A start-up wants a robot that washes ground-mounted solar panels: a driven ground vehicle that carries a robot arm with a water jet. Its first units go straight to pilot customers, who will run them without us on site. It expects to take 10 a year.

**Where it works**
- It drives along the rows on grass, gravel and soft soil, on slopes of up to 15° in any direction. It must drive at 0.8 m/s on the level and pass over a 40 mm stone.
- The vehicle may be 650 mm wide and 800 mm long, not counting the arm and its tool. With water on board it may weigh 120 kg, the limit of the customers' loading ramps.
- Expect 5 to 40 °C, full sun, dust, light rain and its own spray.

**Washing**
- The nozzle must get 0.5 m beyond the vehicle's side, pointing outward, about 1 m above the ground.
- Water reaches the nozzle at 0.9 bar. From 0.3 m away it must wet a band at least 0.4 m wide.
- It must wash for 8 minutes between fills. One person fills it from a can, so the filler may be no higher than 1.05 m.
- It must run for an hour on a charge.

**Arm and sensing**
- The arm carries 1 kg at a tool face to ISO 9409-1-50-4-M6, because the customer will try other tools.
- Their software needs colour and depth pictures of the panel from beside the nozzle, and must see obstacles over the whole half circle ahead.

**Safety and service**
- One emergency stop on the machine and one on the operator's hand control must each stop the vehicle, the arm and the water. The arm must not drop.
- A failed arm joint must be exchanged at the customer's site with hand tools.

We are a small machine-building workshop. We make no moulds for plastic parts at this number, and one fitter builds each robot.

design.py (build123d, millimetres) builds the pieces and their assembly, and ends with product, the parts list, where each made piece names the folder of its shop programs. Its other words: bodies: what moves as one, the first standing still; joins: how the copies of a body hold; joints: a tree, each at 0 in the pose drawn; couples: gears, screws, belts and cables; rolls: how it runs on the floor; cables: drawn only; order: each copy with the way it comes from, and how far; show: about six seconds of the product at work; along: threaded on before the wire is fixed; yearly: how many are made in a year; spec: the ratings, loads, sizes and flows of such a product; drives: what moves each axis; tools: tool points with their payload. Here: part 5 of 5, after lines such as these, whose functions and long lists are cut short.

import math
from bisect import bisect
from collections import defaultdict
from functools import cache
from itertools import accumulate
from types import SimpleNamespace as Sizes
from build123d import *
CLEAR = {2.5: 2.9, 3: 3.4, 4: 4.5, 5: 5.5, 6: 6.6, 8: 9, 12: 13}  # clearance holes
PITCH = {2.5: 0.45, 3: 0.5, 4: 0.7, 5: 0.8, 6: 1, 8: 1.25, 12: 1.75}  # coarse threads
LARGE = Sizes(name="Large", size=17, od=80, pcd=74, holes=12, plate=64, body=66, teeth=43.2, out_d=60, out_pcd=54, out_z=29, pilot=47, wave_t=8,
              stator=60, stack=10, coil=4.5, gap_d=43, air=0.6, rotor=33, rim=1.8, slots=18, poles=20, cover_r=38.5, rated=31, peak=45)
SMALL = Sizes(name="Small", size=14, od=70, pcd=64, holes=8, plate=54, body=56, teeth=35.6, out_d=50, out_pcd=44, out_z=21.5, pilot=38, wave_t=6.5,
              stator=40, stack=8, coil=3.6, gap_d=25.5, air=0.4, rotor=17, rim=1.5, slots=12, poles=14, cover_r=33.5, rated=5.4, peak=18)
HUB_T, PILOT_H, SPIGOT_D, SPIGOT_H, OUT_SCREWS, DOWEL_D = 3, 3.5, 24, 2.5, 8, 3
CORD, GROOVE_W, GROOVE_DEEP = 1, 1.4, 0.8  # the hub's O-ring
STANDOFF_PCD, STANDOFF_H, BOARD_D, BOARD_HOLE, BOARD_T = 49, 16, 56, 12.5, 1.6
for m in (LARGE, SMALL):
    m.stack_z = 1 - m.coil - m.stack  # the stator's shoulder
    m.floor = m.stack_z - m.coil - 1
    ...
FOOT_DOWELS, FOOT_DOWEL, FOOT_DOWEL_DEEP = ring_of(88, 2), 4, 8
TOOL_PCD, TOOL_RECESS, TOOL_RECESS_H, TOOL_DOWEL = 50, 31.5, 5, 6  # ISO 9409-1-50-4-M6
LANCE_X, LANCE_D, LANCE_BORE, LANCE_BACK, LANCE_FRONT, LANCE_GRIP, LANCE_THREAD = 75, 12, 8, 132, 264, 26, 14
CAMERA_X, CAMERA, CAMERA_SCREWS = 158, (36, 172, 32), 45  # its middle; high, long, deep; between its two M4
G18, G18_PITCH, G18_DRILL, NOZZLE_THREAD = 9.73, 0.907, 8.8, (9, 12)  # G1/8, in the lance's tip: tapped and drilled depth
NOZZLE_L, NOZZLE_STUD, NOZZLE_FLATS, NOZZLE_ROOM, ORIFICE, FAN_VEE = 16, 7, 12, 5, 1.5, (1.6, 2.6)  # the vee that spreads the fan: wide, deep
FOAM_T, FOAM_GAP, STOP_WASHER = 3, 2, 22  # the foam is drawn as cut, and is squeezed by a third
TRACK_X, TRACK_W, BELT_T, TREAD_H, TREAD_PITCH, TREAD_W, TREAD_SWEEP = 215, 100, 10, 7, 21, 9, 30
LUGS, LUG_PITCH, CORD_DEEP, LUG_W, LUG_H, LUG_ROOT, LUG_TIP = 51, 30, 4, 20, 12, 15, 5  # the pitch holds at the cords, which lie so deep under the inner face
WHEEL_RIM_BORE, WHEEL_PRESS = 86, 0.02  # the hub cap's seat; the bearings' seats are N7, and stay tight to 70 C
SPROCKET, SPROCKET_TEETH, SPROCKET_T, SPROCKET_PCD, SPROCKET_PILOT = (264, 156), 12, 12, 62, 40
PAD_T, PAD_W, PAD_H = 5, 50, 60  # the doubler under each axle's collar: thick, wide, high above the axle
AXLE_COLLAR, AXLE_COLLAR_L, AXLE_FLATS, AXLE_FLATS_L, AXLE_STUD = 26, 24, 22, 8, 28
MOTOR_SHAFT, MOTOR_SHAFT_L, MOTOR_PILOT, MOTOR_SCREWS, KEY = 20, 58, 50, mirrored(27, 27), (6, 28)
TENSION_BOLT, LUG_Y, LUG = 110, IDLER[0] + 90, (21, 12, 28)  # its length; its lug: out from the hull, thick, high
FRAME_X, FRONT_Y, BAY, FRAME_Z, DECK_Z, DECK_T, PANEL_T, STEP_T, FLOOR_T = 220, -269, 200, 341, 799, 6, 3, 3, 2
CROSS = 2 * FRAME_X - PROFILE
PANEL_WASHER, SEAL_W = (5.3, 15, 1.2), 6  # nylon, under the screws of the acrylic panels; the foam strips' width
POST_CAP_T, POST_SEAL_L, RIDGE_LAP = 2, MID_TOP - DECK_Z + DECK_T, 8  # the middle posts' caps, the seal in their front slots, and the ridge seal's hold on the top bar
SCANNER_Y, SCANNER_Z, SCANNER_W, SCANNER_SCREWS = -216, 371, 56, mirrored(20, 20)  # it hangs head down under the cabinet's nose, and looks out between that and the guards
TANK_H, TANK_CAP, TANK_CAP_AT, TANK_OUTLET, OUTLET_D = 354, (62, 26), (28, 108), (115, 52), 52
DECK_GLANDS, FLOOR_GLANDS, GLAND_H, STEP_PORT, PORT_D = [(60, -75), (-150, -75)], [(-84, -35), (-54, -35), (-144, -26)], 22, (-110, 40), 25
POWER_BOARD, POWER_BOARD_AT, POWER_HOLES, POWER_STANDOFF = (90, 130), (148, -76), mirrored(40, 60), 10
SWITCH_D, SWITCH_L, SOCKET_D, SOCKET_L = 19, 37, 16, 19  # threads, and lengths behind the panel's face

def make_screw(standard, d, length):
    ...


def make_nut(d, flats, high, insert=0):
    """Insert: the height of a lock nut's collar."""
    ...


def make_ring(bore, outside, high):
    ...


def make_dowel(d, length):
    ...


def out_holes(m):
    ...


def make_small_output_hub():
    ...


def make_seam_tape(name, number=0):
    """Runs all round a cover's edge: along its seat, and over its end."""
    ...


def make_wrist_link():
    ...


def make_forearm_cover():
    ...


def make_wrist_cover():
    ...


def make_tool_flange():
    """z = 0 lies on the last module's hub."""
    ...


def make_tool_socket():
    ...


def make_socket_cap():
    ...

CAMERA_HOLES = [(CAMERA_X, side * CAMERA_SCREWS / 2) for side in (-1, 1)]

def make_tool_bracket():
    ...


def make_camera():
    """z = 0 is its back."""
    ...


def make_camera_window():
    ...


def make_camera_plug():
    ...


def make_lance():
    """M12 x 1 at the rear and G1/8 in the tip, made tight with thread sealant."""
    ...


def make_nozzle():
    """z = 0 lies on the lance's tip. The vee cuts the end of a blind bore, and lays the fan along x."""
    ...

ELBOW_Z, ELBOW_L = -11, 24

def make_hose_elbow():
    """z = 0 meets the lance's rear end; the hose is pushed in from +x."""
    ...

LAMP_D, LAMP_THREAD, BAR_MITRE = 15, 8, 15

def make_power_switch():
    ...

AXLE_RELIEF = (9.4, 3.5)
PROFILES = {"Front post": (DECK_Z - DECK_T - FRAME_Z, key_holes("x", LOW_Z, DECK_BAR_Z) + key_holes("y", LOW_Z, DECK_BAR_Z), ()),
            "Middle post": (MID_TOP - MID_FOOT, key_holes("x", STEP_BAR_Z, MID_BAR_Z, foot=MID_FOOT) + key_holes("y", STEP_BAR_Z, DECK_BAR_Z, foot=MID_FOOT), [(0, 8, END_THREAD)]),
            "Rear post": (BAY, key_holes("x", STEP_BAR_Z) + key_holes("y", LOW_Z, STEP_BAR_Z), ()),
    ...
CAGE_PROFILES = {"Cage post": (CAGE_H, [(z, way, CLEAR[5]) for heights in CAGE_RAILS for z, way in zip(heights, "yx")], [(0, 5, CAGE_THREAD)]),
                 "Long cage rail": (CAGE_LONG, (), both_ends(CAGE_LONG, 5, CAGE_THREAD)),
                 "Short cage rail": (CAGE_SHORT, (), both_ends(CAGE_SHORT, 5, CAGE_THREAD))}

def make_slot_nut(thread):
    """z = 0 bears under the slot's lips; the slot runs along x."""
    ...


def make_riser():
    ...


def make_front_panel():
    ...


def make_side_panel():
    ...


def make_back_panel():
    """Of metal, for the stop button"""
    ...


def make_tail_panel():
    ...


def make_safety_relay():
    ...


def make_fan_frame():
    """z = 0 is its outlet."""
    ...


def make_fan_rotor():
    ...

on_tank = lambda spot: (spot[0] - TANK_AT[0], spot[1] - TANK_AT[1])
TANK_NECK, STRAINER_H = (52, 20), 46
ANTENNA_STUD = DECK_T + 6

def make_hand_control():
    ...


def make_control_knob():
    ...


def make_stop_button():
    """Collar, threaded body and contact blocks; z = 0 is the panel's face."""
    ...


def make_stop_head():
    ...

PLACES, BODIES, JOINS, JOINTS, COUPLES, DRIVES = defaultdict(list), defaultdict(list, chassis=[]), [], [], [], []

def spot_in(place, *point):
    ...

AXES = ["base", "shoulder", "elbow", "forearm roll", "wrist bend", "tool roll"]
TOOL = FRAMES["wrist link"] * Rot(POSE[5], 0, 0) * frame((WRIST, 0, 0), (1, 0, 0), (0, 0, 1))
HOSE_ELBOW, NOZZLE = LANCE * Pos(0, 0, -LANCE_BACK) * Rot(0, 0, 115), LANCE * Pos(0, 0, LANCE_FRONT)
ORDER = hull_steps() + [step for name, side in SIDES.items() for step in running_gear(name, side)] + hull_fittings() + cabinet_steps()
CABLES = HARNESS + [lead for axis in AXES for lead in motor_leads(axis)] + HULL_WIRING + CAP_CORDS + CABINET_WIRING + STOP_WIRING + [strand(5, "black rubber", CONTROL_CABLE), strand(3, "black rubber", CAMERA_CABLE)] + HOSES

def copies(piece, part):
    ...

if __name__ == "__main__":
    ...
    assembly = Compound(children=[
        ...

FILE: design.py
        *copies("Small output hub", make_small_output_hub()),  # Small output hub
        *copies("Forearm cover", make_forearm_cover()),  # Forearm cover
        *copies("Forearm cover tape", make_seam_tape("forearm")),  # Forearm cover tape
        *copies("Wrist link", make_wrist_link()),  # Wrist link
        *copies("Wrist cover", make_wrist_cover()),  # Wrist cover
        *copies("Wrist cover tape", make_seam_tape("wrist link")),  # Wrist cover tape
        *copies("Tool flange", make_tool_flange()),  # Tool flange
        *copies("Tool socket", make_tool_socket()),  # Tool socket
        *copies("Socket cap", make_socket_cap()),  # Socket cap
        *copies("Tool bracket", make_tool_bracket()),  # Tool bracket
        *copies("Camera", make_camera()),  # Camera
        *copies("Camera window", make_camera_window()),  # Camera window
        *copies("Camera plug", make_camera_plug()),  # Camera plug
        *copies("Lance", make_lance()),  # Lance
        *copies("Nozzle", make_nozzle()),  # Nozzle
        *copies("Hose elbow", make_hose_elbow()),  # Hose elbow
        *copies("Hand control", make_hand_control()),  # Hand control
        *copies("Control knob", make_control_knob()),  # Control knob
        *copies("Back panel", make_back_panel()),  # Back panel
        *copies("Fan frame", make_fan_frame()),  # Fan frame
        *copies("Fan rotor", make_fan_rotor()),  # Fan rotor
        *copies("Side panel", make_side_panel()),  # Side panel
        *copies("Tail panel", make_tail_panel()),  # Tail panel
        *copies("Stop button", make_stop_button()),  # Stop button
        *copies("Stop button head", make_stop_head()),  # Stop button head
        *copies("Stop button nut", make_ring(22, 29, 6)),  # Stop button nut
        *copies("Reset button", make_power_switch()),  # Reset button
        *copies("Safety relay", make_safety_relay()),  # Safety relay
        *copies("Front panel", make_front_panel()),  # Front panel
        *copies("Riser", make_riser()),  # Riser
        *copies("Black button screw M4x10", make_screw("ISO7380", 4, 10)),  # Black button screw M4x10
        *copies("Button screw M2.5x10", make_screw("ISO7380", 2.5, 10)),  # Button screw M2.5x10
        *copies("Button screw M4x12", make_screw("ISO7380", 4, 12)),  # Button screw M4x12
        *copies("Button screw M4x25", make_screw("ISO7380", 4, 25)),  # Button screw M4x25
        *copies("Button screw M5x12", make_screw("ISO7380", 5, 12)),  # Button screw M5x12
        *copies("Button screw M5x16", make_screw("ISO7380", 5, 16)),  # Button screw M5x16
        *copies("Button screw M5x30", make_screw("ISO7380", 5, 30)),  # Button screw M5x30
        *copies("Button screw M6x12", make_screw("ISO7380", 6, 12)),  # Button screw M6x12
        *copies("Button screw M6x16", make_screw("ISO7380", 6, 16)),  # Button screw M6x16
        *copies("Button screw M8x20", make_screw("ISO7380", 8, 20)),  # Button screw M8x20
        *copies("Cap screw M2.5x6", make_screw("ISO4762", 2.5, 6)),  # Cap screw M2.5x6
        *copies("Cap screw M2.5x12", make_screw("ISO4762", 2.5, 12)),  # Cap screw M2.5x12
        *copies("Cap screw M3x6", make_screw("ISO4762", 3, 6)),  # Cap screw M3x6
        *copies("Cap screw M3x8", make_screw("ISO4762", 3, 8)),  # Cap screw M3x8
        *copies("Cap screw M3x10", make_screw("ISO4762", 3, 10)),  # Cap screw M3x10
        *copies("Cap screw M3x12", make_screw("ISO4762", 3, 12)),  # Cap screw M3x12
        *copies("Cap screw M3x14", make_screw("ISO4762", 3, 14)),  # Cap screw M3x14
        *copies("Cap screw M3x20", make_screw("ISO4762", 3, 20)),  # Cap screw M3x20
        *copies("Cap screw M3x25", make_screw("ISO4762", 3, 25)),  # Cap screw M3x25
        *copies("Cap screw M4x12", make_screw("ISO4762", 4, 12)),  # Cap screw M4x12
        *copies("Cap screw M4x20", make_screw("ISO4762", 4, 20)),  # Cap screw M4x20
        *copies("Cap screw M6x12", make_screw("ISO4762", 6, 12)),  # Cap screw M6x12
        *copies("Cap screw M6x16", make_screw("ISO4762", 6, 16)),  # Cap screw M6x16
        *copies("Cap screw M6x25", make_screw("ISO4762", 6, 25)),  # Cap screw M6x25
        *copies("Cap screw M6x30", make_screw("ISO4762", 6, 30)),  # Cap screw M6x30
        *copies("Cap screw M6x120", make_screw("ISO4762", 6, 120)),  # Cap screw M6x120
        *copies("Cap screw M8x20", make_screw("ISO4762", 8, 20)),  # Cap screw M8x20
        *copies("Dowel 3x10", make_dowel(DOWEL_D, 10)),  # Dowel 3x10
        *copies("Dowel 4x12", make_dowel(FOOT_DOWEL, 12)),  # Dowel 4x12
        *copies("Dowel 6x12", make_dowel(TOOL_DOWEL, 12)),  # Dowel 6x12
        *copies("Dowel 12x20", make_dowel(12, 20)),  # Dowel 12x20
        *copies("Lock nut M3", make_nut(3, 5.5, 2.4, 1.6)),  # Lock nut M3
        *copies("Lock nut M4", make_nut(4, 7, 3.2, 1.8)),  # Lock nut M4
        *copies("Lock nut M6", make_nut(6, 10, 5.2, 1.8)),  # Lock nut M6
        *copies("Lock nut M12", make_nut(12, 18, 10.8, 3.6)),  # Lock nut M12
        *copies("Nut M8", make_nut(8, 13, 6.8)),  # Nut M8
        *copies("Panel washer", make_ring(*PANEL_WASHER)),  # Panel washer
        *copies("Slot nut M5", make_slot_nut(5)),  # Slot nut M5
        *copies("Slot nut M6", make_slot_nut(6)),  # Slot nut M6
        *copies("Stop washer", make_ring(CLEAR[6], STOP_WASHER, FOAM_GAP)),  # Stop washer
        *copies("Stud M4x12", make_dowel(4, 12)),  # Stud M4x12
        *copies("Thick washer M8", make_ring(8.4, 23, 4)),  # Thick washer M8
        *copies("Thin nut M6", make_nut(6, 10, 3)),  # Thin nut M6
        *copies("Thin nut M8", make_nut(8, 13, 4)),  # Thin nut M8
        *copies("Thin nut M12x1.5", make_nut(12, 18, 6)),  # Thin nut M12x1.5
        *copies("Washer M6", make_ring(6.4, 12, 1.6)),  # Washer M6
    ])


# ================================================================ product
def made(material, finish, *names):
    return {name: {"folder": name.lower().replace(" ", "_"), "material": material, "finish": finish} for name in names}


def sold(name, material, finish, grams, *threads, **more):
    return {"bought": name, "material": material, "finish": finish, "grams": round(grams, 2), **({"threads": [t for some in threads for t in some]} if threads else {}), **more}


def thread(male, d, z0, z1, spots=((0, 0),), pitch=None):
    return [{"male": male, "d": d, "pitch": pitch or PITCH[d], "from": [x, y, z0], "to": [x, y, z1]} for x, y in spots]


def module_parts(m, torque, kind, motor_grams, reducer_grams):
    motor = f"frameless torque motor {m.stator} x {m.stack}, bore {m.rotor}, {torque} N m, 24 V"
    reducer = f"strain wave reducer, size {m.size}, {kind}, 100:1, {m.rated} N m, with crossed roller bearing"
    return {f"{m.name} stator stack": sold(motor, "laminated silicon steel", "steel", motor_grams[0]),
            f"{m.name} stator windings": sold(motor, "copper, potted", "copper", motor_grams[1]),
            f"{m.name} magnet ring": sold(motor, "steel ring with neodymium magnets", "nickel", motor_grams[2]),
            f"{m.name} flexspline": sold(reducer, "alloy steel", "steel", reducer_grams[0]),
            f"{m.name} main bearing ring": sold(reducer, "bearing steel", "steel", reducer_grams[1]),
            f"{m.name} circular spline": sold(reducer, "bearing steel", "steel", reducer_grams[2], thread(False, 3, m.out_z, m.out_z - 7, out_holes(m))),
            f"{m.name} wave generator": sold(reducer, "alloy steel", "steel", reducer_grams[3]),
            f"{m.name} O-ring": {"bought": f"ORING {m.pilot - 2 * CORD}x{CORD}"}}


def standard(kind, size):
    """Screws, nuts and washers from M4 up stand in the weather, and are stainless, A2-70."""
    if kind in ("Dowel", "Stud") or size[1] in "23":
        return {"bought": f"{STANDARD[kind]} {size}"}
    return {"bought": f"{STANDARD[kind]} {size}" + " stainless" * (kind != "Washer"), "finish": "blackened steel" if "Black" in kind else "stainless steel"}


STANDARD = {"Cap screw": "ISO4762", "Button screw": "ISO7380", "Black button screw": "ISO7380", "Stud": "STUD", "Dowel": "ISO2338", "Nut": "ISO4032", "Lock nut": "ISO10511", "Thin nut": "ISO4035", "Washer": "ISO7089"}
BRAKE, ENCODER = "thin spring-applied brake 0.5 N m, 24 V, 7 W to release and 1 W to hold, hollow hub", "pair of nested encoder rings: nonius tracks of 32 and 31 pole pairs for the motor, one pole pair for the output"
TRACK_MOTOR, DEPTH_CAMERA = "right-angle brushless gear motor 24 V 250 W, 20:1, with encoder and 0.6 N m holding brake", "colour and depth camera 640 x 480, USB 5 V"
HAND_BOX, STOP = "arm hand control with emergency stop button, two NC channels, 24 V", "emergency stop switch with mushroom head, two NC channels, 24 V 6 A"
AXIAL_FAN = "axial fan 60 x 60 x 15, 12 V, 28 m3/h"
PIECES = {
    **made("aluminium A356", "white paint", "Column", "Upper arm", "Elbow link", "Forearm", "Wrist link"),
    **made("PA12", "white paint", "Column cover", "Shoulder cover", "Upper arm cover", "Elbow cover", "Forearm cover", "Wrist cover", "Tool bracket"),
    **made("aluminium 6061-T6", "white paint", "Arm base"),
    **made("aluminium 6061-T6", "#9a9c9e paint", "Tool flange"),
    **made("aluminium 6061-T6", "aluminium", "Large motor housing", "Small motor housing", "Large bearing plate", "Small bearing plate", "Large output hub", "Small output hub", "Roll hub",
           "Guard post", "Riser", "Sprocket hub", "Sprocket drum"),
    **made("alloy steel 42CrMo4", "blackened steel", "Large rotor shaft", "Small rotor shaft"),
    **made("stainless steel 304", "stainless steel", "Large cable tube", "Small cable tube"),
    **made("aluminium 6061-T6", "#55585c paint", "Large seal hoop", "Small seal hoop", "Base ring"),
    **made("aluminium 6061-T6", "#d8dcd8 paint", "Lance"),
    **made("FR4", "green", "Drive board", "Power board"),
    **made("mild steel S235", "#1c1c1e paint", "Hull belly", "Hull side", "Hull rim", "Tension lug", "Axle doubler", "Battery stop"),
    **made("mild steel S235", "zinc steel", "Sprocket plate", "Idler plate", "Slot cover", "Battery strap", "Clamp plate"),
    **made("foam", "black rubber", "Hull gasket", "Battery pad", "Stop pad", "Roof seal", "Wall seal", "Floor seal", "Clamp pad"),  # closed-cell EPDM, self-adhesive
    **made("foam", "dark grey rubber", "Filter mat"),  # open-cell, 30 pores an inch
    **made("steel C45", "zinc steel", "Stub axle"),
    **made("aluminium 6061-T6", "#2b2b2d anodised aluminium", "Road wheel"),
    **made("aluminium 5052-H32", "#c9cbd0 paint", "Hull cover", "Skid plate"),
    **made("aluminium 5052-H32", "#e4e4e6 paint", "Right guard", "Left guard"),
    **made("aluminium 6061-T6", "aluminium", "Bumper bar"),
    **made("PA12", "#1c1c1e paint", "Right front trim", "Left front trim", "Right rear trim", "Left rear trim", "Rail cap", "Filter hood"),
    **made("PA12", "#55585c paint", "Post cap"),
    **made("PA12", "white plastic", "Harness clamp"),
    **made("PA12", "#a8222e paint", "Right front edge", "Left front edge", "Right rear edge", "Left rear edge"),
    **made("aluminium 6063-T6", "aluminium", "Payload rail", *PROFILES),
    **made("aluminium 6063-T6", "#26262a paint", *CAGE_PROFILES),
    **made("aluminium 5052-H32", "aluminium", "Deck", "Step", "Floor"),
    **made("acrylic", "#1e1414 plastic", "Front panel", "Side panel", "Tail panel", "Splash wall"),
    **made("aluminium 5052-H32", "#1e1414 paint", "Back panel", "Scanner bracket"),
    **module_parts(LARGE, 0.5, "high-torque hat type", (68, 70, 54), (65, 235, 185, 65)),
    **module_parts(SMALL, 0.1, "flat hat type", (29.5, 30, 22.4), (42, 150, 105, 35)),
    **{f"Rotor bearing {ring} ring": sold("deep groove ball bearing 6802-2RZ C3, 15 x 24 x 5, non-contact seals, greased for life", "bearing steel", "steel", grams) for ring, grams in (("inner", 2.4), ("outer", 5))},
    **{f"Wheel bearing {ring} ring": sold("deep groove ball bearing 6002-2RS C3, 15 x 32 x 9, lip seals, greased for life", "bearing steel", "steel", grams) for ring, grams in (("inner", 9), ("outer", 21))},
    **{name: standard(kind, size) for name in PLACES for kind, _, size in [name.rpartition(" ")] if kind in STANDARD},
    **{f"Slot nut M{d}": sold(f"hammer nut for profile 40, slot 8, M{d}, steel", "mild steel", "zinc steel", 5.1, thread(False, d, 2.2, -5)) for d in (5, 6)},
    **{name: sold(f"rubber cable bush for a {PORT_D} mm hole in a {panel} mm plate", "rubber", "black rubber", 2.9, flexible=True)
       for name, panel in (("Step grommet", STEP_T), ("Deck grommet", DECK_T))},
    "Cable bush": sold("flanged plain bush 5 x 7 x 5, flange 11, plastic", "pa6", "dark grey plastic", 0.22),
    **{name: sold("self-adhesive silicone foam tape 3 x 1, white", "foam", "#e8e8e8 rubber", 0.5, flexible=True) for name in PLACES if name.endswith("cover tape")},
    **{name: sold(f"slot sealing profile for slot 8, EPDM, {length} long", "rubber EPDM", "black rubber", 0.043 * length, flexible=True)
       for name, length in (("Bar slot seal", CROSS), ("Post slot seal", POST_SEAL_L))},
    "Deck seal": sold("self-adhesive sponge rubber angle 5 x 6, EPDM, mitred and joined", "foam", "black rubber", 10, flexible=True),
    "Ridge seal": sold("self-adhesive rubber angle 12.5 x 7.5 x 1.5, EPDM, grey", "rubber EPDM", "#b4b6b8 rubber", 13, flexible=True),
    "Hub cap": sold(f"push-in cover cap for a bore of {WHEEL_RIM_BORE}, ribbed", "LDPE", "#3a3a3c plastic", 16),
    "Axle spacer": sold("spacer sleeve 12.2 x 18 x 5, stainless", "stainless steel 304", "stainless steel", 5.4),
    "Charge cap": sold("sealing cap for an M12 socket, IP67, with gasket and cord", "PA6", "black plastic", 4, thread(True, 12, 4, -4, pitch=1)),
    **{f"{name} fuse box": sold(f"covered blade fuse box 32 V, two separate circuits, fused {amps} A and 7.5 A", "PA6 and brass", "black plastic", 40) for name, amps in (("Chassis", 3), ("Cabinet", 30))},
    **{f"Tube bearing {ring} ring": sold("deep groove ball bearing MR128-2RS, 8 x 12 x 3.5", "bearing steel", "steel", grams) for ring, grams in (("inner", 0.4), ("outer", 0.7))},
    "Tube seal": sold("rotary lip seal G 8 x 12 x 3, NBR", "rubber NBR", "black rubber", 0.4),
    "Snap ring": sold("flat-wire snap ring for bores SB 24, groove 24.8 x 1.25", "spring steel", "blackened spring steel", 1.1, flexible=True),
    "Panel washer": sold("large nylon washer DIN 9021 M5, 5.3 x 15 x 1.2, black", "pa6", "#1e1414 plastic", 0.21),
    "Wave spring": sold("bearing preload wave spring 24 x 20 x 0.3", "spring steel", "blackened steel", 0.25, flexible=True),
    "Brake body": sold(BRAKE, "steel and copper", "zinc steel", 70),
    "Brake disc": sold(BRAKE, "steel with friction lining", "dark grey plastic", 12),
    "Motor encoder disc": sold(ENCODER, "steel with magnet track", "blackened steel", 14),
    "Output encoder disc": sold(ENCODER, "steel with magnet track", "blackened steel", 4),
    "Encoder read head": sold("absolute magnetic nonius sensor iC-MU150, DFN-16, to 12000 rpm, 5 V", "epoxy", "black plastic", 0.07),
    "Output read head": sold("absolute magnetic angle sensor MA730, QFN-16, beside the shaft, 3.3 V", "epoxy", "black plastic", 0.02),
    "Board standoff": sold("male-female hexagon standoff M2.5 x 16 + 5, 4 across flats, brass", "brass", "brass", 1.7, thread(True, 2.5, 0, -5), thread(False, 2.5, STANDOFF_H, STANDOFF_H - 6)),
    "Power board standoff": sold("male-female hexagon standoff M3 x 10 + 6, 5.5 across flats, brass", "brass", "brass", 2.23, thread(True, 3, 0, -6), thread(False, 3, POWER_STANDOFF, POWER_STANDOFF - 6)),
    "Tool socket": sold("M8 panel socket, 8 poles, 24 V 1 A", "brass", "nickel", 5, thread(True, 8, 0, -6, pitch=1)),
    "Socket cap": sold("push-in sealing plug for an M8 socket", "LDPE", "black plastic", 0.3),
    "Nozzle": sold("flat spray nozzle G1/8, 80 degrees, size 05: 1.1 l/min at 0.9 bar", "brass", "nickel", 11, thread(True, G18, 0, -NOZZLE_STUD, pitch=G18_PITCH)),
    "Camera": sold(DEPTH_CAMERA, "ABS", "white plastic", 230, thread(False, 4, 0, 6, [(x - CAMERA_X, y) for x, y in CAMERA_HOLES])),
    "Camera window": sold(DEPTH_CAMERA, "glass", "black plastic", 8),
    "Camera plug": sold(DEPTH_CAMERA, "PVC", "black plastic", 6),
    "Hose elbow": sold("swivelling push-in elbow, M12 x 1 female, for 8 mm hose", "PBT and brass", "white plastic", 16, thread(False, LANCE_D, 0, LANCE_THREAD - 2, pitch=1)),
    "Track": sold(f"corded rubber track {TRACK_W} x {LUG_PITCH} x {LUGS}, chevron tread", "rubber", "#2a2826 rubber", 2950),
    "Track motor case": sold(TRACK_MOTOR, "aluminium, steel and copper", "dark grey paint", 3550, thread(False, 6, 0, -12, MOTOR_SCREWS)),
    "Track motor shaft": sold(TRACK_MOTOR, "steel C45", "steel", 230, thread(False, 8, MOTOR_SHAFT_L, MOTOR_SHAFT_L - 17)),
    "Key": sold("parallel key DIN 6885 A 6 x 6 x 28", "steel C45", "steel", 7.5),
    "Thick washer M8": sold("hardened clamping washer DIN 6340, 8.4 x 23 x 4", "steel C45", "blackened steel", 11.3),
    "Tension bolt": {"bought": f"ISO4017 M8x{TENSION_BOLT} stainless", "finish": "stainless steel"},
    "Stop washer": sold("large washer DIN 440 R, 6.6 x 22 x 2, stainless", "stainless steel 304", "stainless steel", 5.5),
    "Circlip": sold("shaft circlip DIN 471 15 x 1, groove 14.3 x 1.1", "spring steel", "blackened spring steel", 0.72),
    "Chassis battery": sold("LiFePO4 battery 24 V 30 Ah, with protection board, thermistor, 40 A fuse, charge port and switch input", "ABS and cells", "#24508c plastic", 7200),
    "Track driver": sold("two-channel brushless motor driver 24 V 2 x 30 A, CAN, with stop input and brake outputs", "aluminium", "black paint", 620),
    "Drive contactor": sold("sealed DC contactor 60 A, coil 24 V 2 W with suppressor, with NC mirror contact", "PA6 and copper", "black plastic", 150),
    "Safety relay": sold("emergency stop safety relay 24 V 2 W, two channels, monitored reset, feedback loop, four NO contacts 6 A", "pa6", "yellow plastic", 180),
    "Chassis controller": sold("chassis control unit 24 V, CAN, with radio receiver and lamp outputs", "ABS", "grey plastic", 120),
    "Laser scanner": sold("laser scanner 270 degrees, 12 V 3 W, Ethernet", "aluminium and PC", "black plastic", 170, thread(False, 3, 0, 7, SCANNER_SCREWS)),
    "Breather": sold("pressure vent plug M6", "stainless steel", "blackened steel", 3, thread(True, 6, 0, -8)),
    "Cable gland": {"bought": "GLAND M12"},
    "Power switch": sold("panel push button 19 mm, latching, flush, 5 A", "stainless steel 304", "stainless steel", 25, thread(True, SWITCH_D, 0, -16, pitch=1)),
    "Reset button": sold("panel push button 19 mm, momentary, flush, 5 A", "stainless steel 304", "#2458b0 paint", 25, thread(True, SWITCH_D, 0, -16, pitch=1)),
    "Power switch nut": sold("panel nut M19 x 1, 22 across flats", "brass", "nickel", 4.2, thread(False, SWITCH_D, 0, 3, pitch=1)),
    "Charge socket": sold("circular connector M12 A, 4 pins, panel, front mount, 250 V, 4 A", "brass", "nickel", 20, thread(True, SOCKET_D, 0, -15, pitch=1.5), thread(False, 12, 4, -5, pitch=1)),
    "Signal socket": sold("circular connector M12 A, 8 pins, panel, front mount, 30 V, 2 A", "brass", "nickel", 20, thread(True, SOCKET_D, 0, -15, pitch=1.5), thread(False, 12, 4, -5, pitch=1)),
    "Signal plug": sold("circular connector M12 A, 8 pins, straight cable plug, 30 V, 2 A", "TPU and brass", "black plastic", 18, thread(True, 12, 4, -4, pitch=1)),
    "Charge socket nut": sold("panel nut M16 x 1.5, 19 across flats", "brass", "nickel", 2.8, thread(False, SOCKET_D, 0, 3, pitch=1.5)),
    "Fan frame": sold(AXIAL_FAN, "pbt, glass-filled", "black plastic", 24.4),
    "Fan rotor": sold(AXIAL_FAN, "pbt, glass-filled, on a steel ring magnet", "dark grey plastic", 16.8),
    "Lamp": sold("bolt-in LED lamp 24 V 1 W", "aluminium and PC", "#b8b8bc plastic", 8, thread(True, LAMP_THREAD, 0, -14)),
    "Arm controller": sold("robot arm controller 24 V DC 20 A, with stop input, looped through to the brakes, and 31 V brake chopper", "aluminium", "dark grey paint", 1100),
    "Lithium battery": sold("lithium battery 24 V 10 Ah, with protection board, thermistor, charge port and switch input", "ABS and cells", "#24508c plastic", 1700),
    "Host computer": sold("mini computer 24 V 40 W, with fan", "aluminium", "black paint", 600),
    "Motion controller": sold("embedded controller 12 V 10 W, CAN and relay outputs", "aluminium", "grey paint", 260),
    "Wireless module": sold("wireless router 12 V 5 W", "aluminium", "black paint", 140),
    "Water pump": sold("diaphragm pump 24 V 30 W, 2 l/min, with 1.2 bar bypass", "PA6 and steel", "black plastic", 560),
    "Water valve": sold("solenoid valve 24 V 5 W, normally closed, Kv 0.15, 8 mm push-in", "brass and PA6", "black plastic", 170),
    "Water tank": sold("water canister 10 l, with bottom outlet", "HDPE", "#ecece8 plastic", 700, thread(True, TANK_NECK[0], TANK_H + 2, TANK_H + TANK_NECK[1], [on_tank(TANK_CAP_AT)], 4), thread(True, 20, -5, -14, [on_tank(TANK_OUTLET)], 1.5)),
    "Tank cap": sold("vented canister cap", "PP", "#e0302c plastic", 22, thread(False, TANK_NECK[0], 0, TANK_NECK[1] - 2, pitch=4)),
    "Strainer": sold("in-line strainer 100 mesh, M20 x 1.5 to 8 mm push-in", "PP", "grey plastic", 25, thread(False, 20, 9, 0, pitch=1.5)),
    "Radio antenna": sold("rod antenna 2.4 GHz, M8 stud", "TPU and brass", "#c4c2ba plastic", 22, thread(True, 8, 0, -ANTENNA_STUD)),
    "Whip antenna": sold("whip antenna 4G, M8 stud", "TPU and brass", "black plastic", 30, thread(True, 8, 0, -ANTENNA_STUD)),
    "Hand control": sold(HAND_BOX, "ABS", "#222226 plastic", 170),
    "Control knob": sold(HAND_BOX, "PA6", "#c8202a plastic", 12),
    "Stop button": sold(STOP, "pa6", "black plastic", 42, thread(True, 22, -0.5, -13, pitch=1.5)),
    "Stop button head": sold(STOP, "pa6", "red plastic", 14),
    "Stop button nut": sold("ring nut M22 x 1.5, 29 x 6", "pa6", "grey plastic", 4, thread(False, 22, 0, 6, pitch=1.5)),
}
PIECES["Stub axle"]["threads"] = thread(True, 12, PAD_T - AXLE_RELIEF[1], -AXLE_STUD)
PIECES["Lance"]["threads"] = thread(True, LANCE_D, -LANCE_BACK, LANCE_THREAD - LANCE_BACK, pitch=1) + thread(False, G18, LANCE_FRONT, LANCE_FRONT - NOZZLE_THREAD[0], pitch=G18_PITCH)

WASH = [((37, 6, 4, -19, -15, 33), 0.8), ((-25, 4, 4, 11, -9, -12), 1.5), ((-40, -30, 63, 14, -9, -37), 0.8), ((49, -35, 75, -25, -27, 54), 1.8), ((0, 0, 0, 0, 0, 0), 1)]

product = {
    "name": "Solar panel cleaning mobile manipulator",
    "yearly": 10,
    "pieces": PIECES,
    "bodies": dict(BODIES),
    "joins": JOINS,
    "joints": sorted(JOINTS, key=lambda joint: "rotor" in joint["name"]),
    "couples": COUPLES,
    "drives": DRIVES,
    "tools": [{"on": "Tool flange-1", "at": spot_in(TOOL, 0, 0, 0), "payload_kg": 1}],
    # Each battery has a power switch (3 mm cable, a few mA), which works the switch of its protection board, and a capped charge socket (5 mm cable, two pins a pole, 8 A).
    #   A fuse box stands beside each, on two 4 mm2 leads under 15 mm long; the charge cable leaves it behind 7.5 A.
    # Chassis rail, 24 V 40 A from the LiFePO4 pack and its fuse, by the red 5 mm leads through the drive contactor to the track driver, and back by the black one.
    #   The driver feeds each track motor and its brake and reads its encoder by a 7 mm cable. Its brake limit is set to 12 N m a side, and the holding brakes
    #   give the same, which is less than tips the robot on a slope of 15 degrees; they stay closed unless the arm is reported folded, and close only once the motors' current is off. The chassis controller has its own 3 mm cable behind 3 A, and lights the lamps;
    #   that cable and the charge cable are tied along the right motor.
    # Cabinet rail, 24 V 25 A from the lithium battery and its 30 A fuse, by a 7 mm cable to the power board. Behind the board's stop relay lie the arm controller (15 A)
    #   and the pump's and the valve's switches (3 A); before it lie the safety relay with the brake rail (3 A), the host computer and a 12 V 3 A converter (5 A together).
    # Arm rail, 24 V 15 A (30 A for a second) from the arm controller, whose chopper takes the braking energy, by three red and three black 0.5 mm2 wires from drive board
    #   to drive board, on six contacts of 5.5 A in a keyed, latched Pico-Lock plug at each end. The yellow lead holds the CAN pair and the brake rail, on Pico-EZmate plugs.
    #   The crimped contacts pass the tubes' bushes, and are then clicked into their housings. Both harnesses lie under a clamp on each board.
    # Brake rail, 24 V 1.8 A while all six release: from the safety relay's second contact, through the arm controller's stop input. It alone feeds the arm's brake coils,
    #   and nothing joins it to the arm rail, so neither a turning motor nor a board's firmware can hold a brake open after a stop.
    #   Each board drives its motor (three leads on two contacts each of an eight-way plug, which fits no other socket; 0.06 N m per A, 10.6 A at the crest for 45 N m) and its brake (blue pair, 0.3 A), and reads
    #   each encoder disc by a head of its own. Motor leads are in PTFE, and are set in silicone in the housing's slot.
    #   The last board has its CAN terminator bridged, and feeds the tool socket through a 1 A fuse.
    # 12 V rail, on plugs of three and four ways, which fit none of the two-way 24 V sockets: the fan, the wireless module with its antennas, and the motion controller, which feeds and reads the scanner (blue 5 mm cable),
    #   switches pump and valve, and commands the chassis controller (6 mm cable, plugged on the hull). The host feeds and reads the camera by USB, 5 V.
    # Stop circuit (yellow cables): the red buttons on the hand control and on the back panel lie in series in both channels of the safety relay. Its four contacts
    #   drop the power board's relay (arm, pump, valve), open the arm controller's stop input and the brake rail, drop the drive contactor and open the track driver's stop input,
    #   the last two by a cable and plug of their own; all brakes close. It comes in again only by the reset button, and only if the contactor's mirror contact
    #   and the board's check relay show both rails dead. The hand control's keys pass through to the arm controller.
    # Plugs go on after the cables are threaded through tubes and glands; only those on the hull and the camera are drawn
    "cables": CABLES,
    "order": ORDER,
    "rolls": {"along": [0, -1, 0], "wheels": []},
    "show": [{"move": {"right track": 360, "left track": 360, "roll": SPROCKET_TEETH * LUG_PITCH}, "seconds": 1.5}, *({"move": dict(zip(AXES, angles)), "seconds": seconds} for angles, seconds in WASH)],
    "spec": {"grams": 83000, "volts": 24,
             # The nozzle works at 0.9 bar: of the pump's 1.2, the lift takes 0.06, the hose 0.03 and the valve 0.19.
             # From the hose's end on; tank, strainer, pump and valve lie before it, joined by the hoses among the cables
             "flows": [{"of": "water", "bar": 0.9, "bore": ORIFICE, "in": spot_in(HOSE_ELBOW, 8, 0, ELBOW_Z), "out": spot_in(NOZZLE, 0, 0, NOZZLE_L - 3)}]},
}
